**Hand-over after the visit to the childproofing retailer**

They want a cable lock that limits how far a fridge, cupboard or window opens, so that a toddler can't get in or out. One half goes on the door and one on the frame. A cable joins them and plugs into a keyed lock. Tenants are the main buyers, so there can be no drilling or screws. The surfaces are flat: painted steel, melamine, glass.

What they asked for:

- 200,000 sets a year, each with two keys on a ring. One key may fit every lock, because parents buy several.
- Each half fits a flat area of 65 × 75 mm with the cable plugged in (the cable itself may hang over).
- The lock stands no more than 30 mm off the door with the key out.
- At most 110 g for the set with its keys.
- 160 to 210 mm of free cable, enough to pass round a fridge's corner.
- It holds a 200 N tug on the cable in any direction.
- It locks without the key: push the plug in, any way round, with 20 N at most.
- It opens within half a turn of the key and stays open when the key is let go, so one hand can do it.
- A coin, nail file or plain strip twisted in the keyhole with 0.5 N m must not open it.
- Indoor use, 0 to 50 °C, wiped with a damp cloth.
- Factory cost of €3.00 at most, packed.

It restrains children. It is not sold against burglars or as a fall guard, and the customer names no standard.

**Design reasoning**

**What a tug does to something that is only stuck on**

With no screws allowed, both halves hang on adhesive. The tug of 200 N has two bad cases. Along the door it shears the adhesive and also tips the plate, because the cable sits above the surface. Away from the door it tries to lever the plate off. So I want a wide adhesive area and a low cable.

Each plate is 54.5 × 65.5 mm. Its foam pad, 1 mm inside the edge, has about 33 cm², so 200 N along the door gives 200 / 3,290 = 0.06 MPa of shear. On the anchor the cable runs only 3 mm above the plate.

**Pin beside the cylinder, not under it**

The cable ends in a pin that plugs into the lock's side, parallel to the door. The shortest housing would have the pin pass under the key cylinder. The cylinder is 19.6 mm long, the pin's barrel 11 mm across, and plate and tape add 3.5 mm: 34 mm in all, against 30 allowed. Leaving out one wafer, at 3.4 mm pitch, still gives 30.7 mm.

So the two sit side by side, 18.5 mm apart, in a housing 40 × 20.5 × 20 mm. The lock then stands 23.8 mm off the door at the plug's face.

**A slider that latches without the key**

A cam on the plug could hook the pin directly, but then the key would be needed to lock. Instead, a sprung slider lies flat on the plate under the plug. Its upright tongue is forked and drops into a groove near the pin's tip. The groove runs all round, so the pin can go in at any angle.

The pin's cone, about 25° a side, pushes the tongue back. The slider's drive window is longer than the plug's peg needs, so the plug stays still meanwhile.

The peg sits 3 mm off the plug's axis. Turning the key uses 0.5 mm to take up lost motion and then draws the slider back 2.5 mm. The tongue overlaps the nose by 1.2 mm and ends about 1 mm clear. At a quarter turn the peg is at dead centre, so the spring can't turn the key back.

**Carrying the pull in metal**

The groove's loaded flank is square, so a pull can't cam the slider open. It presses the tongue against the end of a zinc barrel. The tongue is 1 mm hardened stainless strip, sheared along some 8 mm of arc: 200 / 8 = 25 MPa.

A sideways tug at the pin's outer end is worse. The nose is carried between the barrel's mouth and its inner end, about 9 mm apart, with the load 20 mm outside the mouth. That puts about 640 N on the mouth. The nose, 6.5 mm outside and 3 mm inside, bends with 4,070 / 25.7 = 160 MPa. Soft steel carries this, and it must be soft to be swaged on the rope. The housing's hole is 7.5 mm, so the nose bears on zinc and not on plastic.

**Zinc inside, ABS outside**

The barrel, the plug's bore and the slider's track must stay in line, so one zinc die casting holds all three. Casting gives these shapes without machining, at the price of draft.

A zinc housing was the other option. Even with 1.2 mm walls it weighs about 18 g, against 4 g in ABS, and takes the set from 100 to 114 g. It would also need a finish. The housing is therefore black ABS with 1.8 mm walls at the foot and a 1.5 mm roof.

**A cylinder that €3.00 can pay for**

A pin-tumbler cylinder needs two pins and a spring in each chamber. A wafer cylinder needs one stamped wafer and one spring, so three positions take six small pieces instead of nine. The cost aim settles it.

Without the key, the brass wafers stand 1.1 mm out of the plug, in grooves of the casting. If one wafer takes the whole 0.5 N m, it carries 500 / 5.4 = 93 N on about 0.7 mm of its 1 mm thick edge, or about 130 MPa. The key's cuts are 0, 1.2 and 0.6 mm deep, so a plain strip that brings one wafer flush leaves the other two standing out in a groove. The worst strip brings the 0.6 mm wafer flush: the others then stand only 0.5 mm out and, with their rounded corners, bear on about 0.2 mm each. Shared equally, that is 93 / 0.4 = 230 MPa, about the yield of die-cast zinc.

As one code is allowed, the key is blanked with its cuts in one die.

**Making the pieces at 200,000 a year**

- *Plates, housing, cap:* injection-moulded ABS with drafted walls. The housing needs one side core, for the pin's hole. The cap's cable slot is open at the foot and needs none. Housing and cap are gated at the foot, where wells 0.9 mm deep in the plates take the gate marks.
- *Lock body and plug:* zinc die castings, tumbled; the plug is nickel-plated. The body is parted at the pin's height, the plug under its flange.
- *Wafers, retainer, slider:* stamped. The slider has one bend, of 1.5 mm radius, and is hardened after bending.
- *Keys:* blanked brass, with a groove cut for the keyway's ward, then tumbled and nickel-plated.
- *Pin:* turned from low-carbon steel, plated, then swaged.
- *End stop:* sawn copper tube, crimped on the rope.
- *Springs:* coiled stainless wire.
- *Pads and liners:* die-cut acrylic foam tape and PET film.

The 3 mm rope in its 4 mm PVC jacket and the 19 mm split ring are bought.

**Welds instead of screws**

The lock plate is also the housing's back cover, which saves a piece. Housing and cap are welded ultrasonically to their plates, so there are no screws to buy or to undo. Each foot has a 0.3 mm energy director inside a locating rim.

A casting that comes out too tall could hold the housing off its weld. The roof therefore clears the body by 0.3 mm, and four small pips bridge the gap and crush if they must.

**Order of assembly**

1. Strip the cable's ends, swage on the pin and crimp on the stop.
2. Lay the stop in the upturned cap, add the anchor plate and weld through its back.
3. Put the greased slider and its spring in the upturned lock body, and the body in the housing. Add the lock plate and weld.
4. Apply pads and liners.
5. Load the plug with springs, wafers and retainer, and insert a key.
6. Press the retainer in and push the plug home. The retainer springs out under a ledge and holds it.
7. Plug in the pin, try the key and ring both keys.

**Check against the brief**

- *65 × 75 mm:* met. The plates are 54.5 × 65.5 mm; the pin stands 0.5 mm past one edge.
- *30 mm high:* met, 23.8 mm.
- *110 g:* met as drawn, about 100 g. The larger plates and pads that the tape needs add about 9 g, before any stiffening, so the redrawn set must be weighed again.
- *Free cable:* the length is met, about 186 mm, but the purpose is still missed. With the halves side by side, a door or window could open as far and let a toddler in or out. Before the first sale the pack needs a template, tried on a fridge, a cupboard and a window, that sets them far enough apart along the edge that opens to keep the gap under the usual 100 mm. On a flat front the cable's two ends must then sit more than √(186² − 100²) = 157 mm apart. A fridge's corner may not leave enough cable for that, so the spacing has still to be worked out for each use.
- *200 N:* the latch and pin hold by calculation. The joints on the rope and both welds are to be pull-tested; I estimate at least 0.7 kN at the pin and about 0.5 kN at the end stop. The tape is the weak link and misses this as drawn: a tug straight off the door at the pin's end puts nearly 0.3 MPa on it near one corner, and makers of such tape allow about 0.08 MPa for short loads. Before release, both halves must be redrawn so that the cable pulls lower and near the middle of a pad that fills the 65 × 75 mm, with the plates' bending worked out and the tape tested on painted steel, melamine and glass. Left 15 mm off the door, the pin would still put about 0.09 MPa on a corner of that pad in a slanting tug.
- *Locks without the key, any way round:* met. The 20 N limit is to be tested; I estimate a push of about 6 N.
- *Half a turn, stays open:* met, with a quarter turn.
- *0.5 N m on a coin, file or strip:* not shown for a strip of the worst width. The wafers need sharper corners, so that more edge bears; the pressure must then be worked out again and such strips tried before release.
- *Two keys, one code, no drilling:* met.
- *0 to 50 °C, damp cloth:* to be tested, mainly the tape when warm and loaded. There is no gasket; the welded housing only keeps out fingers.
- *€3.00:* not costed; pieces, assembly and packing must be priced before release.

The model doesn't have the changes named here yet: it still has the smaller plates and pads, the old cable position and the wafers' rounded corners, and it lacks the template.

Trade-offs I accept:

- The barrel's draft leaves the pin up to 0.35 mm of play at the mouth.
- The pin's hole lies close to the housing's top, with 4.7 mm of ABS above it.
- A needle down the keyway can reach the retainer.
- If a hard tug flattens the pips, the lock body gains 0.3 mm of play.
- The wells for the gate marks interrupt each weld for 3.5 mm.

design.py (build123d, millimetres) builds the pieces and their assembly, and ends with product, the parts list, where each made piece names the folder of its shop programs. Its other words: bodies: what moves as one, the first standing still; joins: how the copies of a body hold; joints: a tree, each at 0 in the pose drawn; after: joints that move first; holds_by: the pair that keeps a setting, or hand, or load; flexible: thin and springy; stops: copies that meet at the end of a range; followers: pushed along until they touch; springs: their two ends; order: each copy with the way it comes from, and how far; show: about six seconds of the product at work; stands: false if it is held, hung or bolted down; mounted: what a wall, door or bench holds; set: formed after fitting; comes_out: pulls right out; slack: loose by nature, but captive; slings: cloth or cord fast to two bodies; in_place: wound, tied or threaded where it sits; carries: the load of its use; yearly: how many are made in a year; spec: the ratings, loads, sizes and flows of such a product; turn: leaves its place by turning; aside: pushed off its place meanwhile.

FILE: design.py
"""Adhesive cable lock: in a die-cast body under the housing, a wafer cylinder draws a sprung slider out of the groove of the cable's pin."""
from math import cos, radians, sin

from build123d import *


# Plates. Heights in lock and anchor count from the plate's top face.
PLATE_W, PLATE_L, PLATE_T, PLATE_R, PLATE_EDGE = 54.5, 65.5, 2.5, 8.5, 1.2
RIM_T, RIM_H, RIM_EDGE, RIM_FOOT = 1.8, 2.5, 1.2, 0.5
PAD_T, PAD_INSET, LINER_T = 1, 1, 0.1
WALL, RIB, INNER_R, DRAFT, CORE_DRAFT = 2.2, 1.4, 0.5, 1, 0.6
GATE_Y, WELL_W, WELL_DEPTH = 5, 3.5, 0.9  # wells in the plates take the gate marks of housing and cap
PLAY, NEST = 0.1, 0.15  # a side, between pieces that slide and between mouldings that nest
DIRECTOR_W, DIRECTOR_TIP, DIRECTOR_H = 0.5, 0.1, 0.3  # energy directors of the two ultrasonic welds

# Housing
HOUSING_W, HOUSING_L, HOUSING_H, HOUSING_R, HOUSING_EDGE = 20.5, 40, 20, 7, 1.2
PLUG_Y, PIN_Y, PIN_Z, HOLE_GAP = -10.5, 8, 11.5, 0.25
HOUSING_WALL, END_RIB_X, END_RIB_T = 1.8, 3, 1
PIP_D, PIP_TIP, PIP_H, PIP_X, PIP_Y = 1, 0.4, 0.3, 7, (-5, 13.3)  # crush pips under the roof
ENTRY_D = 7.5  # clears the pin's nose, so that only the zinc barrel carries it

# Lock body
BODY_W, BODY_FRONT, BODY_WALL, BODY_Z = 16.4, 14.5, 1.2, 3.5
BAY_BACK, BAY_FRONT, LIP_X = -2.8, 12.5, 5.4  # the cored bays, and the lip that holds the slider down
BARREL_D, BORE_D, BORE_DRAFT, BARREL_MOUTH, BARREL_END = 11, 6.85, 0.5, 8, -2  # the pin's barrel, from its mouth
GROOVE_FLOOR, GROOVE_RAMP, GROOVE_LEAD, LEDGE_Z = 8.4, 1.6, 0.55, 5.7  # wafer grooves run out above the retainer's ledge

# Cylinder
FACE_D, FACE_Z, BREAK = 14, 20.3, 0.3
PLUG_D, PLUG_END = 11, 2.7
PEG_D, PEG_OFFSET, PEG_END = 2.5, 3, 0.7
KEY_TURN, LUG_ARC, LUG_H = 90, 20, 1.3
WAFER_W, WAFER_T, WAFER_D, WAFER_THROW = 4.6, 1, 10.8, 1.2
WAFER_Z, WAFER_PITCH, RETAINER_Z = 16, 3.4, 5
CUTS = (0, 1.2, 0.6)  # the key's code, from shoulder to tip, in steps of 0.6
TAB_X, TAB_Y, TAB_W = 3.7, 1.2, 1.3
POCKET_D, POCKET_X, POCKET_FLOOR = 1.9, 3.2, -2.3
WAFER_SPRING_D, WAFER_SPRING_WIRE = 1.5, 0.15

# Keys and ring
KEY_T, BLADE_W, BLADE_L, CUT_FLAT = 1.8, 6, 14.5, 1.4
TIP_RAMP, TIP_BEVEL = 2.8, 1  # the ramp picks up the thrown wafers
BOW_W, BOW_H, BOW_R, BOW_SIDE, SHOULDER_W, SHOULDER_H = 18, 17, 3.5, 11, 9, 2.5
EYE_W, EYE_H, EYE_Y = 9, 5, 11.7
WARD_W, WARD_DEPTH, KEY_GROOVE_W, RUN_OUT_R = 2, 0.6, 2.5, 9  # groove along the blade's back
RING_D, RING_WIRE, RING_TURNS = 19, 0.8, 1.9

# Latch
SLIDER_W, SLIDER_T, SLIDER_Z, SLIDER_FRONT, TAIL_R = 13.2, 1, 1.1, 12, 8
SLIDER_PLAY, TRACK_PLAY = 0.2, 0.3  # beside the tongue and under the lip; beside the tail
TONGUE_BACK, TONGUE_TOP, BEND_R, RELIEF = 0, 17, 1.5, 1.6
FORK_D, HORN_Y, SILL_Z = 6.8, 7.2, 6
WINDOW_W, WINDOW_L, CHANNEL_W, BAR_Y = 9.4, 5.8, 3.8, 6.6
LATCH_SPRING_D, LATCH_SPRING_WIRE, SPRING_X, POST_W, POST_T = 3.2, 0.4, 3, 2.8, 1
RAILS = [(-5.7, -14, -2), (0.3, -8, 11.5), (5.7, -14, 11.5)]  # the slider's bed: x, and y from and to

# Pin, from its shoulder, which seats on the housing's side
PIN_X, PIN_D, NECK_D, SHOULDER_L, NECK_L, COLLAR_L = 10.2, 11, 6, 6.7, 2.8, 8
COLLAR_CONE, RING_GROOVE_AT, RING_GROOVE_R, RING_GROOVE_DEPTH, PIN_EDGE = 1, 14, 1, 0.3, 0.5
NOSE_D, NOSE_L, TIP_D, CONE_L, ROOT_R = 6.5, 18.2, 3.2, 3.6, 0.6
CATCH_D, CATCH_AT, CATCH_W, CATCH_EDGE = 4, 12.2, 1.8, 0.2
ROPE_BORE, SWAGE_L, JACKET_IN, DRILL_POINT = 3.4, 10.5, 2, 1  # the rope ends short of the catch groove, which stays solid
UNSWAGED_D, SWAGE_GROWTH = 7.2, 1.2  # the shank as turned, and how much it lengthens in the dies

# Anchor and cable
CAP_W, CAP_L, CAP_H, CAP_DRAFT, CAP_CROWN, CAP_EDGE = 19, 30, 9, 5, 110, 2
OVAL_RIM_T, NOTCH_D, NOTCH_EDGE = 2.2, 5.4, 0.8
STOP_D, STOP_L, STOP_X, STOP_ROOM, JACKET_X = 6, 8, -5.8, 0.8, -8.3
STOP_GROWTH = 1  # how much the end stop lengthens as it is crimped
CABLE_D, ROPE_D, STRAND_D, LAY = 4, 3, 1.1, 21

LOCK_YAW, KEY_POSE = 15.5, 10
ANCHOR_REST, ANCHOR_LEAN, ANCHOR_AT, ANCHOR_YAW = (10, -14), (-4, 3.9), (37.5, 4), -39.5
RING_IN_EYE, RING_YAW, RING_DROOP, RING_SPIN = (-2.2, -1.2), -45, -30, 159
SPARE_AT, SPARE_IN_EYE, SPARE_YAW, SPARE_LEAN = 258, (-1.9, 1.3), -11, (-24, -4)
LOOP = [(39.5, 21.5, 14.8), (55.5, 38, 13), (60, 54.5, 11.5), (52, 70.5, 10), (36, 75.5, 9), (20, 69, 8), (11.5, 51.5, 7.5), (14.5, 34.5, 7.5), (22.5, 22.5, 8.5), (30, 14, 9.7)]

# Sizes that follow
BASE_T = PLATE_T + PAD_T + LINER_T
SEAT_Z = HOUSING_H - HOUSING_WALL  # top of the lock body
ROOF_Z = SEAT_Z + PIP_H
SLOT_Z = [WAFER_Z - k * WAFER_PITCH for k in range(len(CUTS))]
SWEEP_D = WAFER_D + 2 * WAFER_THROW  # the circle that a thrown wafer reaches
LOST_MOTION = PEG_OFFSET * sin(radians(KEY_POSE))
STROKE = PEG_OFFSET - LOST_MOTION
DRIVE_Y = PLUG_Y - LOST_MOTION - PEG_D / 2
ROUND_Y = (HOUSING_W - HOUSING_L) / 2
TAIL_Y = ROUND_Y + STROKE + 2 * PLAY
FORK_Y = PIN_Y - CATCH_D / 2 - PLAY / 2 + FORK_D / 2
TONGUE_X = BARREL_END - SLIDER_PLAY - SLIDER_T / 2
BEND_X, BEND_Z = TONGUE_X + SLIDER_T / 2 + BEND_R, SLIDER_Z + SLIDER_T + BEND_R
BACKING_X = TONGUE_X - SLIDER_T / 2 - SLIDER_PLAY
SEAT_Y, SPRING_Z = BAY_BACK - PLAY, SLIDER_Z + SLIDER_T / 2
PIN_L = SHOULDER_L + NECK_L + COLLAR_L
ROPE_IN = PIN_L + SWAGE_L - SWAGE_GROWTH
CABLE_Z = STOP_D / 2
RING_R = (RING_D - RING_WIRE) / 2

LOCK = Pos(0, 0, BASE_T) * Rot(0, 0, LOCK_YAW)
ANCHOR = LOCK * Pos(*ANCHOR_REST, RIM_H) * Rot(*ANCHOR_LEAN, 0) * Pos(*ANCHOR_AT, BASE_T) * Rot(0, 0, ANCHOR_YAW)
PLUG = LOCK * Pos(0, PLUG_Y, 0) * Rot(0, 0, -KEY_POSE)
PIN = LOCK * Pos(PIN_X, PIN_Y, PIN_Z) * Rot(0, 90, 0)
STOP = ANCHOR * Pos(STOP_X, 0, CABLE_Z) * Rot(0, 90, 0)
UPRIGHT = Location(Plane.YZ.offset(-KEY_T / 2))
RING = PLUG * Pos(0, 0, FACE_Z + EYE_Y) * Pos(0, *RING_IN_EYE) * Rot(0, 0, RING_YAW) * Rot(0, RING_DROOP, 0) * Pos(-RING_R, 0, 0)
SPARE_EYE = RING * Rot(0, 0, SPARE_AT) * Pos(RING_R, 0, 0)
SPARE = Pos(SPARE_EYE.position) * Rot(0, 0, SPARE_YAW) * Rot(*SPARE_LEAN, 0) * Pos(0, SPARE_IN_EYE[0], -EYE_Y - SPARE_IN_EYE[1])
LOW, AHEAD = (Align.CENTER, Align.CENTER, Align.MIN), (Align.CENTER, Align.MIN, Align.MIN)


def at(frame, x=0, y=0, z=0):
    return (frame * Pos(x, y, z)).position


def way(frame, x, y, z):
    return at(frame, x, y, z) - at(frame)


def top_edges(part):
    return part.edges().group_by(Axis.Z)[-1]


def housing_outline(grow=0):
    with BuildSketch() as outline:
        with Locations((0, ROUND_Y)):
            Rectangle(HOUSING_W + 2 * grow, HOUSING_L / 2 + grow - ROUND_Y, align=(Align.CENTER, Align.MIN))
        fillet(outline.vertices().group_by(Axis.Y)[-1], HOUSING_R + grow)
        with Locations((0, ROUND_Y)):
            Circle(HOUSING_W / 2 + grow)
    return outline.sketch


def cap_outline(grow=0):
    with BuildSketch() as outline:
        Ellipse(CAP_W / 2 + grow, CAP_L / 2 + grow)
    return outline.sketch


def oval(grow, height, draft):
    """A drafted oval, grown from the foot of the anchor cap."""
    with BuildPart() as body:
        loft([Pos(0, 0, z) * cap_outline(grow - z * sin(radians(draft))) for z in (0, height)])
    return body.part


def energy_director(outline, wall):
    """The ridge under the foot of housing and cap, which starts the melt and sinks into the plate until the foot seats"""
    with BuildPart() as ridge:
        for side, mode in ((1, Mode.ADD), (-1, Mode.SUBTRACT)):
            loft([Pos(0, 0, z) * outline((side * width - wall) / 2) for z, width in ((0, DIRECTOR_W), (-DIRECTOR_H, DIRECTOR_TIP))], mode=mode)
    return ridge.part


def rimmed_plate(rim):
    with BuildPart() as plate:
        with BuildSketch(Plane.XY.offset(-PLATE_T)):
            RectangleRounded(PLATE_W, PLATE_L, PLATE_R)
        extrude(amount=PLATE_T, taper=DRAFT)
        fillet(top_edges(plate), PLATE_EDGE)
        add(rim)
        fillet(top_edges(plate), RIM_EDGE)
        fillet(plate.faces().filter_by(Plane.XY).sort_by(Axis.Z)[1].inner_wires()[0].edges(), RIM_FOOT)
    return plate.part


def make_lock_plate():
    """Also the housing's back cover: the lock body stands on it, and the slider runs on its three rails."""
    with BuildPart() as rim:
        extrude(housing_outline(RIM_T), RIM_H, taper=DRAFT)
    with BuildPart() as plate:
        add(rimmed_plate(rim.part))
        extrude(housing_outline(NEST), RIM_H, taper=-CORE_DRAFT, mode=Mode.SUBTRACT)
        for x, start, end in RAILS:
            with Locations((x, start)):
                Box(RIB, end - start, SLIDER_Z, align=AHEAD)
        with Locations(((WELL_W - HOUSING_W) / 2 - NEST, GATE_Y, -WELL_DEPTH)):
            Box(WELL_W, WELL_W, WELL_DEPTH, align=LOW, mode=Mode.SUBTRACT)
    return plate.part


def sector(radius, middle, arc):
    with BuildSketch() as fan:
        with BuildLine():
            rim = CenterArc((0, 0), radius, middle - arc / 2, arc)
            Polyline(rim @ 1, (0, 0), rim @ 0)
        make_face()
    return fan.sketch


def pin_entry():
    with BuildPart() as entry:
        with BuildSketch(Plane.YZ.offset(BARREL_MOUTH)):
            with Locations((PIN_Y, PIN_Z)):
                Circle(ENTRY_D / 2)
        extrude(amount=HOUSING_W)
    return entry.part


def make_housing():
    """An even shell. Four pips hold the lock body down, and crush so that the weld can always close."""
    with BuildPart() as room:
        extrude(housing_outline(-HOUSING_WALL), ROOF_Z, taper=CORE_DRAFT)
        fillet(top_edges(room), INNER_R)
        with BuildSketch(Plane.XY.offset(BODY_Z)):  # two ribs keep the lock body in the round end
            with Locations(*[(x, BODY_FRONT + 2 * PLAY) for x in (END_RIB_X, -END_RIB_X)]):
                Rectangle(END_RIB_T, HOUSING_R, align=AHEAD)
        extrude(amount=SEAT_Z, taper=-CORE_DRAFT, mode=Mode.SUBTRACT)
        with Locations(*[(x, y, SEAT_Z) for x in (PIP_X, -PIP_X) for y in PIP_Y]):
            Cone(PIP_TIP / 2, PIP_D / 2, PIP_H, align=LOW, mode=Mode.SUBTRACT)
    with BuildPart() as housing:
        extrude(housing_outline(), HOUSING_H, taper=DRAFT)
        fillet(top_edges(housing), HOUSING_EDGE)
        add(energy_director(housing_outline, HOUSING_WALL))
        add([room.part, pin_entry()], mode=Mode.SUBTRACT)
        with BuildSketch(Plane.XY.offset(ROOF_Z - INNER_R)):
            with Locations((0, PLUG_Y)):
                Circle(FACE_D / 2 + HOLE_GAP)
        extrude(amount=HOUSING_H, taper=-DRAFT, mode=Mode.SUBTRACT)
    return housing.part


def plug_seat():
    """The plug's bore, with two arc recesses that limit the turn and two wafer grooves, whose ramps at mouth and floor cam the retainer in."""
    floor = SWEEP_D / 2 + PLAY
    with BuildPart() as seat:
        with BuildSketch(Plane.XY.offset(SEAT_Z)):
            Circle(floor)
        extrude(amount=-SEAT_Z, taper=BORE_DRAFT)
        with Locations((0, GROOVE_LEAD, SEAT_Z - GROOVE_RAMP)):
            Cone(floor - 2 * GROOVE_LEAD, floor, GROOVE_RAMP, align=LOW)
        with BuildSketch(Plane.XY.offset(SEAT_Z)):
            Rectangle(WAFER_W + 6 * PLAY, 2 * FACE_D)
        extrude(amount=-SEAT_Z, taper=BORE_DRAFT, mode=Mode.INTERSECT)
        with Locations((0, 0, GROOVE_FLOOR - GROOVE_RAMP)):
            Cone(floor - GROOVE_RAMP, floor + SEAT_Z - GROOVE_FLOOR, SEAT_Z - GROOVE_FLOOR + GROOVE_RAMP, align=LOW, mode=Mode.INTERSECT)
        with BuildSketch(Plane.XY.offset(SEAT_Z)):
            Circle(PLUG_D / 2 + PLAY)
        extrude(amount=LEDGE_Z - SEAT_Z, taper=BORE_DRAFT)
        with BuildSketch(Plane.XY.offset(SEAT_Z)):
            add([sector(SWEEP_D / 2, side, KEY_TURN + LUG_ARC) for side in (90, -90)])
        extrude(amount=-LUG_H - 2 * PLAY)
    return Pos(0, PLUG_Y) * seat.part


def pin_bore():
    """A lead-in and the drafted bore"""
    depth = BARREL_MOUTH - BACKING_X + 2 * BODY_WALL
    with BuildPart() as bore:
        add(pin_entry())
        with Locations(Pos(BARREL_MOUTH, PIN_Y, PIN_Z) * Rot(0, -90, 0)):
            Cone(BORE_D / 2, BORE_D / 2 - depth * sin(radians(BORE_DRAFT)), depth, align=LOW)
            Cone(ENTRY_D / 2, ENTRY_D / 2 - 2 * PIN_EDGE, 4 * PIN_EDGE, align=LOW)
    return bore.part


def field(x0, x1, y0, y1, radius=0):
    """A rectangle between its sides."""
    with BuildSketch() as area:
        with Locations((x0, y0)):
            Rectangle(x1 - x0, y1 - y0, align=Align.MIN)
        if radius:
            fillet(area.vertices(), radius)
    return area.sketch


def make_lock_body():
    """One casting holds the wafer grooves, the pin's barrel and the slider's track. It is drafted both ways from the pin's height"""
    parting, track = Plane.XY.offset(PIN_Z), SLIDER_W / 2 + TRACK_PLAY
    with BuildPart() as body:
        for reach in (SEAT_Z - PIN_Z, -PIN_Z):
            with BuildSketch(parting):
                add(housing_outline((BODY_W - HOUSING_W) / 2))
                add(field(-BODY_W, BODY_W, BODY_FRONT, HOUSING_L), mode=Mode.SUBTRACT)
            extrude(amount=reach, taper=CORE_DRAFT)
        chamfer(top_edges(body), BREAK)
        for reach, rib in ((SEAT_Z - PIN_Z, ()), (-PIN_Z, (SPRING_X - BODY_WALL / 2, SPRING_X + BODY_WALL / 2))):
            sides = (-BODY_W, BACKING_X - BODY_WALL, BACKING_X, BARREL_END, BARREL_END + BODY_WALL, *rib, LIP_X)
            with BuildSketch(parting):  # bays for the pin's tip, the tongue and the barrel; a rib below holds the spring down
                add([field(x0, x1, BAY_BACK, BAY_FRONT, INNER_R) for x0, x1 in zip(sides[::2], sides[1::2])])
            extrude(amount=reach, taper=-CORE_DRAFT, mode=Mode.SUBTRACT)
        with Locations(Pos(BARREL_END + BODY_WALL / 2, PIN_Y, PIN_Z) * Rot(0, 90, 0)):  # barrel
            Cylinder(BARREL_D / 2, LIP_X - BARREL_END, align=LOW)
        with BuildSketch(Plane.XY.offset(BODY_Z)):  # room under the plug, and for the spring and the slider's bend
            add([field(-BODY_W, BODY_W, -HOUSING_L, ROUND_Y), field(TONGUE_X, LIP_X - INNER_R, ROUND_Y, SLIDER_FRONT)])
        extrude(amount=-BODY_Z, taper=-CORE_DRAFT, mode=Mode.SUBTRACT)
        with BuildSketch(Plane.XY.offset(SLIDER_Z + SLIDER_T + SLIDER_PLAY)):  # track, whose end is the slider's stop
            add([field(-track, track, -HOUSING_L, TONGUE_BACK - RELIEF + TRACK_PLAY), field(TONGUE_X, track, ROUND_Y, SLIDER_FRONT)])
        extrude(amount=-BODY_Z, taper=-CORE_DRAFT, mode=Mode.SUBTRACT)
        with BuildSketch(Plane.XY.offset(BODY_Z)):  # the spring's seat
            add(field(SPRING_X - POST_W / 2, SPRING_X + POST_W / 2, SEAT_Y - POST_T, SEAT_Y))
        extrude(amount=SLIDER_PLAY - BODY_Z, taper=CORE_DRAFT)
        with BuildSketch(Plane.XY.offset(LEDGE_Z)):  # the retainer runs under this ledge
            with Locations((0, PLUG_Y)):
                Circle(SWEEP_D / 2)
        extrude(amount=-LEDGE_Z, taper=-CORE_DRAFT, mode=Mode.SUBTRACT)
        add([plug_seat(), pin_bore()], mode=Mode.SUBTRACT)
    return body.part


def wafer_slots(side):
    """The slots on one side of the pockets' floor, drafted for a side core."""
    with BuildPart() as slots:
        for z in (*SLOT_Z, RETAINER_Z):
            with BuildSketch(Plane.XZ.offset(-POCKET_FLOOR)):
                with Locations((0, z)):
                    Rectangle(WAFER_W + 2 * PLAY, WAFER_T + 2 * PLAY)
                    if side > 0:
                        Rectangle(POCKET_X, WAFER_T + 2 * PLAY, align=(Align.MIN, Align.CENTER))
            extrude(amount=-side * PLUG_D, taper=-BORE_DRAFT)
            if side > 0:
                with BuildSketch(Plane.XZ.offset(-POCKET_FLOOR)):
                    with Locations((POCKET_X, z)):
                        Circle(POCKET_D / 2)
                extrude(amount=-PLUG_D, taper=-BORE_DRAFT)
    return slots.part


def keyway():
    """The wafers press the key onto the back wall, so the play lies on the side of the cuts."""
    with BuildPart() as slot:
        with BuildSketch(Plane.XY.offset(PLUG_END)):
            with Locations((0, -PLAY / 2)):
                Rectangle(KEY_T + PLAY, BLADE_W + PLAY)
            with Locations((WARD_DEPTH - (KEY_T + PLAY) / 2, BLADE_W / 2 - WARD_W + PLAY)):
                Rectangle(KEY_T, BLADE_W, align=(Align.MAX, Align.MIN), mode=Mode.SUBTRACT)
        extrude(amount=FACE_Z - PLUG_END, taper=-BORE_DRAFT)
    return slot.part


def make_plug():
    with BuildPart() as plug:
        with Locations((0, 0, SEAT_Z)):
            Cylinder(FACE_D / 2, FACE_Z - SEAT_Z, align=LOW)
        chamfer(top_edges(plug), BREAK)
        with BuildSketch(Plane.XY.offset(SEAT_Z)):
            Circle(PLUG_D / 2)
        extrude(amount=PLUG_END - SEAT_Z, taper=BORE_DRAFT)
        chamfer(plug.edges().sort_by(Axis.Z)[0], BREAK)
        with BuildSketch(Plane.XY.offset(SEAT_Z)):  # stop lugs
            add([sector(SWEEP_D / 2 - PLAY, side + KEY_TURN / 2, LUG_ARC) for side in (90, -90)])
        extrude(amount=-LUG_H)
        with Locations((PEG_OFFSET, 0, PEG_END)):  # drive peg
            Cylinder(PEG_D / 2, PLUG_END - PEG_END, align=LOW)
        chamfer(plug.edges().sort_by(Axis.Z)[0], BREAK)
        add([keyway(), wafer_slots(1), wafer_slots(-1)], mode=Mode.SUBTRACT)
    return plug.part


def make_wafer(cut=None):
    """Flush with the plug when its window rests in a key cut of that depth. The retainer has no window.."""
    with BuildPart() as wafer:
        with BuildSketch() as outline:
            Circle(WAFER_D / 2)
            Rectangle(WAFER_W, WAFER_D, mode=Mode.INTERSECT)
            with Locations((0, TAB_Y)):
                Rectangle(TAB_X, TAB_W, align=Align.MIN)
            fillet(outline.vertices(), BREAK)
            if cut is not None:
                with Locations((0, cut + PLAY)):
                    RectangleRounded(KEY_T + 4 * PLAY, BLADE_W + 2 * PLAY, BREAK, mode=Mode.SUBTRACT)
        extrude(amount=WAFER_T / 2, both=True)
    return wafer.part


def key_blank():
    edge = -BLADE_W / 2
    bitting = [(edge + cut, z - FACE_Z + end * CUT_FLAT / 2) for z, cut in zip(SLOT_Z, CUTS) for end in (1, -1)]
    bow = [(BLADE_W / 2, 0), (SHOULDER_W / 2, 0), (SHOULDER_W / 2, SHOULDER_H), (BOW_W / 2, BOW_H - BOW_SIDE), (BOW_W / 2, BOW_H)]
    tip = [(edge + TIP_RAMP, -BLADE_L), (-edge - TIP_BEVEL, -BLADE_L), (-edge, TIP_BEVEL - BLADE_L)]
    with BuildSketch() as blank:
        Polygon(*bow, *[(-x, y) for x, y in bow[::-1]], *bitting, *tip, align=None)
        fillet(blank.vertices().filter_by_position(Axis.Y, SHOULDER_H + 1, BOW_H), BOW_R)
        with Locations((0, EYE_Y)):
            SlotOverall(EYE_W, EYE_H, mode=Mode.SUBTRACT)
    return blank.sketch

def make_key():
    with BuildPart() as key:
        extrude(key_blank(), KEY_T)
        with BuildSketch(Plane.YZ.offset(BLADE_W / 2 - WARD_W)):  # groove for the ward, running out in the neck
            with Locations((-BLADE_L / 2, WARD_DEPTH - RUN_OUT_R)):
                SlotCenterToCenter(BLADE_L, 2 * RUN_OUT_R)
        extrude(amount=KEY_GROOVE_W, mode=Mode.SUBTRACT)
    return key.part


def make_ring():
    pitch = RING_WIRE + PLAY / 2
    with BuildPart() as ring:
        with BuildLine():
            coil = Helix(pitch, pitch * RING_TURNS, RING_R, center=(0, 0, -pitch * RING_TURNS / 2))
        with BuildSketch(Plane(coil @ 0, z_dir=coil % 0)):
            Circle(RING_WIRE / 2)
        sweep(is_frenet=True)
    return ring.part

def slider_tail():
    """The flat of the slider up to its bend, with the drive window and the spring's window.."""
    with BuildSketch() as tail:
        with Locations((0, TAIL_Y)):
            Circle(TAIL_R)
            Rectangle(2 * TAIL_R, SLIDER_FRONT - TAIL_Y, align=AHEAD)
        Rectangle(SLIDER_W, HOUSING_L, mode=Mode.INTERSECT)
        add([field(-SLIDER_W, BEND_X + SLIDER_T / 2, TONGUE_BACK - RELIEF, TONGUE_BACK), field(-SLIDER_W, BEND_X, TONGUE_BACK, HOUSING_L)], mode=Mode.SUBTRACT)
        fillet(tail.vertices().filter_by(lambda v: v.Y < TONGUE_BACK - PLAY or v.X > SPRING_X), SLIDER_T / 2)
        with Locations((0, DRIVE_Y)):
            RectangleRounded(WINDOW_W, WINDOW_L, PEG_D / 2, align=AHEAD, mode=Mode.SUBTRACT)
        add(field(SPRING_X - CHANNEL_W / 2, SPRING_X + CHANNEL_W / 2, SEAT_Y - POST_T - TRACK_PLAY, BAR_Y, BREAK), mode=Mode.SUBTRACT)
    return tail.sketch


def slider_tongue():
    """The upright fork, in y and height. Its horns end short of the pin's axis, so that they draw clear of it.."""
    with BuildSketch() as tongue:
        add([field(TONGUE_BACK, HORN_Y, BEND_Z, TONGUE_TOP), field(TONGUE_BACK, SLIDER_FRONT, BEND_Z, SILL_Z)])
        with Locations((FORK_Y, PIN_Z)):
            Circle(FORK_D / 2, mode=Mode.SUBTRACT)
        fillet(tongue.vertices().filter_by_position(Axis.Y, BEND_Z + 1, TONGUE_TOP), SLIDER_T / 2)
    return tongue.sketch


def make_slider():
    with BuildPart() as slider:
        with BuildSketch(Plane.XY.offset(SLIDER_Z)):
            add(slider_tail())
        extrude(amount=SLIDER_T)
        with BuildSketch(Plane.YZ.offset(TONGUE_X)):
            add(slider_tongue())
        extrude(amount=SLIDER_T / 2, both=True)
        with BuildSketch(Plane.XZ.offset(-TONGUE_BACK)):  # bend
            with Locations((BEND_X, BEND_Z)):
                add(sector(BEND_R + SLIDER_T, -135, 90))
                Circle(BEND_R, mode=Mode.SUBTRACT)
        extrude(amount=TONGUE_BACK - SLIDER_FRONT)
    return slider.part


def make_spring(outer, wire, length):
    with BuildPart() as spring:
        Cylinder(outer / 2, length, align=LOW)
        Hole(outer / 2 - wire)
    return spring.part


def pin_profile(shank, short):
    """Radius and z, from the nose's tip to the collar's end. The catch groove's flanks are square, with broken edges."""
    r, nose, flank, collar = PIN_D / 2, NOSE_D / 2, -CATCH_AT - CATCH_W, SHOULDER_L + NECK_L
    front = [(0, -NOSE_L), (TIP_D / 2, -NOSE_L), (nose, CONE_L - NOSE_L), (nose, flank - CATCH_EDGE), (nose - CATCH_EDGE, flank), (CATCH_D / 2, flank),
             (CATCH_D / 2, -CATCH_AT), (nose - CATCH_EDGE, -CATCH_AT), (nose, CATCH_EDGE - CATCH_AT), (nose, -SWAGE_L - PIN_EDGE), (shank, -SWAGE_L)]
    return [*[(x, z + short) for x, z in front], (shank, 0), (r - CATCH_EDGE, 0), (r, CATCH_EDGE),
            (r, SHOULDER_L - PIN_EDGE), (r - PIN_EDGE, SHOULDER_L), (NECK_D / 2, SHOULDER_L), (NECK_D / 2, collar),
            (r - COLLAR_CONE, collar), (r, collar + COLLAR_CONE), (r, PIN_L - COLLAR_CONE), (r - COLLAR_CONE, PIN_L)]


def make_pin(swaged=True):
    """Round dies close the hollow shank, from the shoulder to the rope's end, on the bare rope and bring it to size and length"""
    seat, bore = CABLE_D / 2 + PLAY, ROPE_BORE / 2
    shank, short = (NOSE_D / 2, 0) if swaged else (UNSWAGED_D / 2, SWAGE_GROWTH)
    grip = [(bore, 0), (ROPE_D / 2, 0), (ROPE_D / 2, -SWAGE_L)] if swaged else [(bore, short - SWAGE_L)]
    hole = [(seat, PIN_L), (seat, PIN_L - JACKET_IN), (bore, PIN_L - JACKET_IN - (seat - bore) * DRILL_POINT / bore), *grip, (0, short - SWAGE_L - DRILL_POINT)]
    with BuildPart() as pin:
        with BuildSketch(Plane.XZ) as profile:
            Polygon(*pin_profile(shank, short), *hole, align=None)
            fillet(profile.vertices().sort_by_distance((shank, 0, 0))[0], ROOT_R)
            with Locations((PIN_D / 2 + RING_GROOVE_R - RING_GROOVE_DEPTH, RING_GROOVE_AT)):
                Circle(RING_GROOVE_R, mode=Mode.SUBTRACT)
        revolve(axis=Axis.Z)
    return pin.part


def make_anchor_plate():
    with BuildPart() as plate:
        add(rimmed_plate(oval(OVAL_RIM_T, RIM_H, DRAFT)))
        add(oval(NEST, CAP_H, -CORE_DRAFT), mode=Mode.SUBTRACT)
        with BuildSketch(Plane.YZ):  # notch for the cable
            with Locations((0, CABLE_Z)):
                Circle(NOTCH_D / 2)
        extrude(amount=-CAP_W, mode=Mode.SUBTRACT)
        fillet(plate.edges(Select.LAST).filter_by(lambda edge: edge.center().Z > RIM_H / 2 and edge.center().X < -CAP_W / 2 - 2 * NEST), NOTCH_EDGE)
        with BuildSketch():
            add(cap_outline(NEST))
            with Locations(((CAP_W - WELL_W) / 2 + 2 * NEST, 0)):
                Rectangle(WELL_W, WELL_W, mode=Mode.INTERSECT)
        extrude(amount=-WELL_DEPTH, mode=Mode.SUBTRACT)
    return plate.part


def dome(inset):
    with BuildPart() as body:
        add(oval(-inset, CAP_H + 1, CAP_DRAFT))
        with Locations((0, 0, CAP_H - CAP_CROWN)):
            Sphere(CAP_CROWN - inset, rotation=(90, 0, 0), mode=Mode.INTERSECT)
        fillet(body.faces().sort_by(Axis.Z)[-1].edges(), max(CAP_EDGE - inset, INNER_R))
    return body.part


def rope_slot():
    with BuildPart() as slot:
        for x, d in ((STOP_X + RIB, ROPE_D), (JACKET_X + STOP_ROOM, CABLE_D)):  # the jacket runs into the cap
            with BuildSketch(Plane.YZ.offset(x)):
                SlotCenterToCenter(2 * CABLE_Z, d + 4 * PLAY, rotation=90)
            extrude(amount=-CAP_W / 2)
    return slot.part


def make_anchor_cap():
    with BuildPart() as room:  # a flat wall takes the end stop's pull, and ribs hold it there
        add(dome(WALL))
        split(bisect_by=Plane.YZ.offset(STOP_X))
        with BuildSketch():
            with Locations((STOP_X + STOP_GROWTH + STOP_ROOM, 0)):
                RectangleRounded(2 * (STOP_L + RIB), STOP_D + STOP_ROOM + 2 * RIB, RIB)
                Rectangle(2 * STOP_L, STOP_D + STOP_ROOM, mode=Mode.SUBTRACT)
        extrude(amount=CAP_H, taper=-CORE_DRAFT, mode=Mode.SUBTRACT)
    with BuildPart() as cap:
        add([dome(0), energy_director(cap_outline, WALL)])
        add([room.part, rope_slot()], mode=Mode.SUBTRACT)
    return cap.part


def make_end_stop():
    with BuildPart() as stop:
        Cylinder(STOP_D / 2, STOP_L, align=LOW)
        Hole(ROPE_BORE / 2)
    return stop.part


def make_pad(thickness=PAD_T):
    with BuildPart() as pad:
        with BuildSketch():
            RectangleRounded(PLATE_W - 2 * PAD_INSET, PLATE_L - 2 * PAD_INSET, PLATE_R - PAD_INSET)
        extrude(amount=-thickness)
    return pad.part


def make_liner():
    return make_pad(LINER_T)


def cable_path(in_pin, in_anchor):
    with BuildLine() as path:
        first = Line(at(PIN, z=PIN_L - in_pin), at(PIN, z=PIN_L))
        last = Line(at(ANCHOR, -CAP_W / 2 - RIM_T, 0, CABLE_Z), at(ANCHOR, in_anchor, 0, CABLE_Z))
        Spline(first @ 1, *LOOP, last @ 0, tangents=(first % 1, last % 0), tangent_scalars=(1, 1))
    return path.wire()


def make_rope():
    """Six strands laid round a core."""
    path = cable_path(ROPE_IN, STOP_X + STOP_L)
    steps, lay = round(6 * path.length / LAY), []
    for k in range(steps + 1):
        ahead = path % (k / steps)
        across = Plane(path @ (k / steps), ahead.cross(Vector(0, 0, 1)), ahead)
        lay.append(at(across.location * Rot(0, 0, 60 * k), ROPE_D / 2))
    with BuildPart() as rope:
        with BuildSketch(Plane(path @ 0, z_dir=path % 0)):
            Circle((ROPE_D - STRAND_D) / 2)
            with PolarLocations((ROPE_D - STRAND_D) / 2, 6):
                Circle(STRAND_D / 2)
        sweep(path=path, binormal=Edge.make_spline(lay))
    return rope.part


def make_jacket():
    path = cable_path(JACKET_IN, JACKET_X)
    start, end = (Plane(path @ u, z_dir=path % u) for u in (0, 1))
    with BuildSketch(start, end) as ends:
        Circle(CABLE_D / 2)
        Circle(ROPE_D / 2, mode=Mode.SUBTRACT)
    outside, inside = (Shell.sweep(Wire.make_circle(d / 2, start), path) for d in (CABLE_D, ROPE_D))
    return Solid(Shell([*outside.faces(), *inside.faces(), *ends.sketch.faces()]))


if __name__ == "__main__":
    key, pad, liner = make_key(), make_pad(), make_liner()
    wafer_spring = make_spring(WAFER_SPRING_D, WAFER_SPRING_WIRE, TAB_Y - POCKET_FLOOR)
    retainer_spring = make_spring(WAFER_SPRING_D, WAFER_SPRING_WIRE, TAB_Y - POCKET_FLOOR + WAFER_THROW)
    latch_spring = make_spring(LATCH_SPRING_D, LATCH_SPRING_WIRE, BAR_Y - SEAT_Y)
    assembly = Compound(children=[
        LOCK * make_lock_plate(),  # Lock plate-1
        LOCK * make_housing(),  # Housing-1
        LOCK * make_lock_body(),  # Lock body-1
        LOCK * make_slider(),  # Slider-1
        LOCK * Pos(SPRING_X, SEAT_Y, SPRING_Z) * Rot(-90, 0, 0) * latch_spring,  # Latch spring-1
        PLUG * make_plug(),  # Plug-1
        PLUG * Pos(0, 0, SLOT_Z[0]) * make_wafer(CUTS[0]),  # Wafer A-1
        PLUG * Pos(0, 0, SLOT_Z[1]) * make_wafer(CUTS[1]),  # Wafer B-1
        PLUG * Pos(0, 0, SLOT_Z[2]) * make_wafer(CUTS[2]),  # Wafer C-1
        *[PLUG * Pos(POCKET_X, POCKET_FLOOR, z) * Rot(-90, 0, 0) * wafer_spring for z in SLOT_Z],  # Wafer spring
        PLUG * Pos(0, WAFER_THROW, RETAINER_Z) * make_wafer(),  # Retainer-1
        PLUG * Pos(POCKET_X, POCKET_FLOOR, RETAINER_Z) * Rot(-90, 0, 0) * retainer_spring,  # Retainer spring-1
        PLUG * Pos(0, 0, FACE_Z) * UPRIGHT * key,  # Key-1
        RING * Rot(0, 0, RING_SPIN) * make_ring(),  # Split ring-1
        SPARE * UPRIGHT * key,  # Key-2
        PIN * make_pin(),  # Pin-1
        make_rope(),  # Wire rope-1
        make_jacket(),  # Jacket-1
        STOP * make_end_stop(),  # End stop-1
        ANCHOR * make_anchor_plate(),  # Anchor plate-1
        ANCHOR * make_anchor_cap(),  # Anchor cap-1
        *[frame * Pos(0, 0, -PLATE_T) * pad for frame in (LOCK, ANCHOR)],  # Pad
        *[frame * Pos(0, 0, -PLATE_T - PAD_T) * liner for frame in (LOCK, ANCHOR)],  # Liner
    ])

WAFERS, UP, DOWN, OPEN, RING_LIFT, PIN_OUT = "ABC", [0, 0, 1], [0, 0, -1], KEY_TURN - KEY_POSE, 75, NOSE_L + 3
PULL, KEY_TORQUE = 200, 0.5  # newtons on the cable; newton metres of finger and thumb on the key
BLACK = {"material": "ABS", "finish": "#15161c plastic"}
CABLE = "7x7 steel wire rope 3 mm in a clear PVC jacket 4 mm"
product = {
    "name": "Adhesive cable lock with keys",
    "yearly": 200000,
    "pieces": {
        "Lock plate": {"folder": "lock_plate", **BLACK},
        "Housing": {"folder": "housing", **BLACK},
        "Anchor plate": {"folder": "anchor_plate", **BLACK},
        "Anchor cap": {"folder": "anchor_cap", **BLACK},
        "Lock body": {"folder": "lock_body", "material": "zinc", "finish": "zinc"},
        "Plug": {"folder": "plug", "material": "zinc", "finish": "nickel"},  # a Zamak alloy, copper-plated under the nickel
        "Wafer A": {"folder": "wafer_a", "material": "brass C260", "finish": "brass"},
        "Wafer B": {"folder": "wafer_b", "material": "brass C260", "finish": "brass"},
        "Wafer C": {"folder": "wafer_c", "material": "brass C260", "finish": "brass"},
        "Retainer": {"folder": "retainer", "material": "brass C260", "finish": "brass"},
        "Wafer spring": {"folder": "wafer_spring", "material": "stainless steel 304", "finish": "stainless steel"},
        "Retainer spring": {"folder": "retainer_spring", "material": "stainless steel 304", "finish": "stainless steel"},
        "Slider": {"folder": "slider", "material": "stainless steel 420", "finish": "stainless steel"},
        "Latch spring": {"folder": "latch_spring", "material": "stainless steel 304", "finish": "stainless steel"},
        "Key": {"folder": "key", "material": "brass C260", "finish": "nickel"},
        "Pin": {"folder": "pin", "material": "cold-heading steel C10C", "finish": "nickel", "set": True},
        "End stop": {"folder": "end_stop", "material": "copper", "finish": "copper"},
        "Pad": {"folder": "pad", "material": "foam", "finish": "grey foam"},  # acrylic foam tape, sticky on both faces
        "Liner": {"folder": "liner", "material": "PET", "finish": "#d9c8c4 plastic"},
        "Wire rope": {"bought": CABLE, "material": "steel cord", "finish": "stainless steel", "grams": 8},
        "Jacket": {"bought": CABLE, "material": "PVC cord jacket", "finish": "clear", "grams": 1.5, "flexible": True},
        "Split ring": {"bought": "split key ring 19, round wire 0.8", "material": "spring steel", "finish": "nickel", "grams": 0.4},
    },
    "bodies": {
        "frame": ["Lock plate-1"],  # the anchor is a body of its own, which only the cable ties to the pin
        "plug": ["Plug-1", "Retainer-1", "Retainer spring-1", "Wafer spring-1", "Wafer spring-2", "Wafer spring-3"],  # the retainer slides, but only at assembly
        **{f"wafer {n}": [f"Wafer {n}-1"] for n in WAFERS},
        "key": ["Key-1"],
        "ring": ["Split ring-1", "Key-2"],  # the spare key swings freely on the ring, and the ring in the eye
        "slider": ["Slider-1"],
        "pin": ["Pin-1"],
    },
    "joins": [
        ["Housing-1", "Lock plate-1", "weld"], ["Anchor cap-1", "Anchor plate-1", "weld"],  # ultrasonic, on energy directors inside the rims, with the horn on the plate's bare back
        ["Pad-1", "Lock plate-1", "glue"], ["Pad-2", "Anchor plate-1", "glue"],
        ["Liner-1", "Pad-1", "glue"], ["Liner-2", "Pad-2", "glue"],  # they only cling, and are peeled off before use
        ["End stop-1", "Wire rope-1", "crimp"], ["Pin-1", "Wire rope-1", "crimp"],  # the stop is drawn as it is before swaging
        ["Key-2", "Split ring-1", "linked"],
    ],
    "joints": [
        {"name": "turn", "type": "hinge", "on": "frame", "moves": "plug", "at": at(PLUG), "axis": [0, 0, -1], "range": [-KEY_POSE, OPEN], "after": {"ring": RING_LIFT}},
        {"name": "key", "type": "slide", "on": "plug", "moves": "key", "at": at(PLUG, z=FACE_Z), "axis": [0, 0, 1], "range": [0, BLADE_L + 2], "comes_out": True, "after": {"turn": -KEY_POSE}, "holds_by": ["Wafer B-1", "Key-1"]},
        {"name": "ring", "type": "hinge", "on": "key", "moves": "ring", "at": at(RING, RING_R), "axis": way(RING, 0, 1, 0), "range": [0, RING_LIFT], "slack": True},
        *[{"name": f"wafer {n}", "type": "slide", "on": "plug", "moves": f"wafer {n}", "at": at(PLUG, z=z), "axis": way(PLUG, 0, 1, 0), "range": [-cut, WAFER_THROW]} for n, z, cut in zip(WAFERS, SLOT_Z, CUTS)],
        {"name": "latch", "type": "slide", "on": "frame", "moves": "slider", "at": at(LOCK, z=SPRING_Z), "axis": way(LOCK, 0, -1, 0), "range": [0, STROKE]},
        {"name": "pin", "type": "slide", "on": "frame", "moves": "pin", "at": at(PIN), "axis": way(PIN, 0, 0, 1), "range": [0, PIN_OUT], "comes_out": True, "after": {"ring": RING_LIFT, "turn": OPEN}},  # it stays on its cable; it also swivels, and goes in with the key out
    ],
    "stops": [
        {"joint": "turn", "at": -KEY_POSE, "between": ["Plug-1", "Lock body-1"]},
        {"joint": "turn", "at": OPEN, "between": ["Plug-1", "Lock body-1"]},
        {"joint": "latch", "at": 0, "between": ["Slider-1", "Lock body-1"]},
        {"joint": "pin", "at": 0, "between": ["Pin-1", "Housing-1"]},
        {"joint": "key", "at": 0, "between": ["Key-1", "Plug-1"]},
    ],
    "followers": [
        {"joint": "latch", "between": ["Slider-1", "Plug-1", "Pin-1"], "toward": -1},
        *[{"joint": f"wafer {n}", "between": [f"Wafer {n}-1", "Key-1"], "toward": 1} for n in WAFERS],
    ],
    "springs": [
        {"copy": "Latch spring-1", "from": ["frame", at(LOCK, SPRING_X, SEAT_Y, SPRING_Z)], "to": ["slider", at(LOCK, SPRING_X, BAR_Y, SPRING_Z)]},
        {"copy": "Retainer spring-1", "from": ["plug", at(PLUG, POCKET_X, POCKET_FLOOR, RETAINER_Z)], "to": ["plug", at(PLUG, POCKET_X, TAB_Y + WAFER_THROW, RETAINER_Z)]},
        *[{"copy": f"Wafer spring-{k}", "from": ["plug", at(PLUG, POCKET_X, POCKET_FLOOR, z)], "to": [f"wafer {n}", at(PLUG, POCKET_X, TAB_Y, z)]} for k, (n, z) in enumerate(zip(WAFERS, SLOT_Z), 1)],
    ],
    "slings": [["Wire rope-1", "frame", "pin"], ["Jacket-1", "frame", "pin"]],
    "order": [
        {"group": "cylinder", "steps": [
            {"put": ["Plug-1"]},
            {"put": ["Wafer spring-1", "Wafer spring-2", "Wafer spring-3", "Retainer spring-1"], "from": way(PLUG, 0, 1, 0), "travel": PLUG_D},
            {"put": ["Wafer A-1", "Wafer B-1", "Wafer C-1", "Retainer-1"], "from": way(PLUG, 0, 1, 0), "travel": FACE_D},
            {"put": ["Key-1"], "from": UP, "travel": BLADE_L + 2, "aside": {f"Wafer {n}-1": way(PLUG, 0, -cut, 0) for n, cut in zip(WAFERS, CUTS) if cut}},
        ]},
        {"group": "lock", "steps": [  # built and welded upside down; the slider is greased
            {"put": ["Lock body-1"]},
            {"put": ["Slider-1"], "from": DOWN, "travel": HOUSING_H},
            {"put": ["Latch spring-1"], "from": DOWN, "travel": 10},
            {"put": ["Housing-1"], "from": UP, "travel": HOUSING_H},
            {"put": ["Lock plate-1"], "from": DOWN, "travel": 5},
            {"put": ["Pad-1"], "from": DOWN, "travel": 5},
            {"put": ["Liner-1"], "from": DOWN, "travel": 5},
        ]},
        {"group": "tether", "steps": [
            {"put": ["Wire rope-1", "Jacket-1"]},
            {"put": ["Pin-1"], "from": way(PIN, 0, 0, -1), "travel": ROPE_IN + 1},
            {"put": ["End stop-1"], "from": way(ANCHOR, 1, 0, 0), "travel": STOP_L + 1},
            {"put": ["Anchor cap-1"], "from": way(ANCHOR, 0, 0, 1), "travel": CAP_H},
            {"put": ["Anchor plate-1"], "from": way(ANCHOR, 0, 0, -1), "travel": CAP_H},
            {"put": ["Pad-2"], "from": way(ANCHOR, 0, 0, -1), "travel": 5},
            {"put": ["Liner-2"], "from": way(ANCHOR, 0, 0, -1), "travel": 5},
        ]},
        {"put": ["@cylinder"]},
        {"put": ["@lock"], "from": DOWN, "travel": FACE_Z, "aside": {"Retainer-1": way(PLUG, 0, -WAFER_THROW, 0)}},
        {"put": ["@tether"], "from": way(PIN, 0, 0, 1), "travel": 30, "aside": {"Slider-1": way(LOCK, 0, -STROKE, 0)}},
        {"put": ["Key-2"], "from": UP, "travel": 40},
        {"put": ["Split ring-1"], "in_place": "wound"},
    ],
    "show": [
        {"move": {"ring": RING_LIFT}, "seconds": 0.5},
        {"move": {"turn": OPEN}, "seconds": 1},
        {"move": {"pin": PIN_OUT}, "seconds": 1},
        {"move": {"turn": -KEY_POSE}, "seconds": 0.8},
        {"move": {"key": BLADE_L + 2}, "seconds": 0.8},
        {"move": {"pin": 0}, "seconds": 1},
        {"move": {"key": 0}, "seconds": 0.8},
        {"move": {"turn": 0, "ring": 0}, "seconds": 0.5},
    ],
    "carries": [{"on": ["Pin-1"], "newtons": PULL, "way": way(PIN, 0, 0, 1)}, {"on": ["End stop-1"], "newtons": PULL, "way": way(ANCHOR, -1, 0, 0)}],
    "spec": {
        "grams": 100, "celsius": [0, 50], "work": [{"drive": "turn", "by": "finger", "out": "latch", "travel": STROKE}],
        "loads": [{"joint": "turn", "newton_metres": KEY_TORQUE}, {"on": "Pin-1", "newtons": PULL, "way": UP, "at": at(PIN, z=PIN_L)}],
    },
    "stands": False,
    "mounted": ["Pad-1", "Pad-2"],  # on door and frame, once the liners are off
}
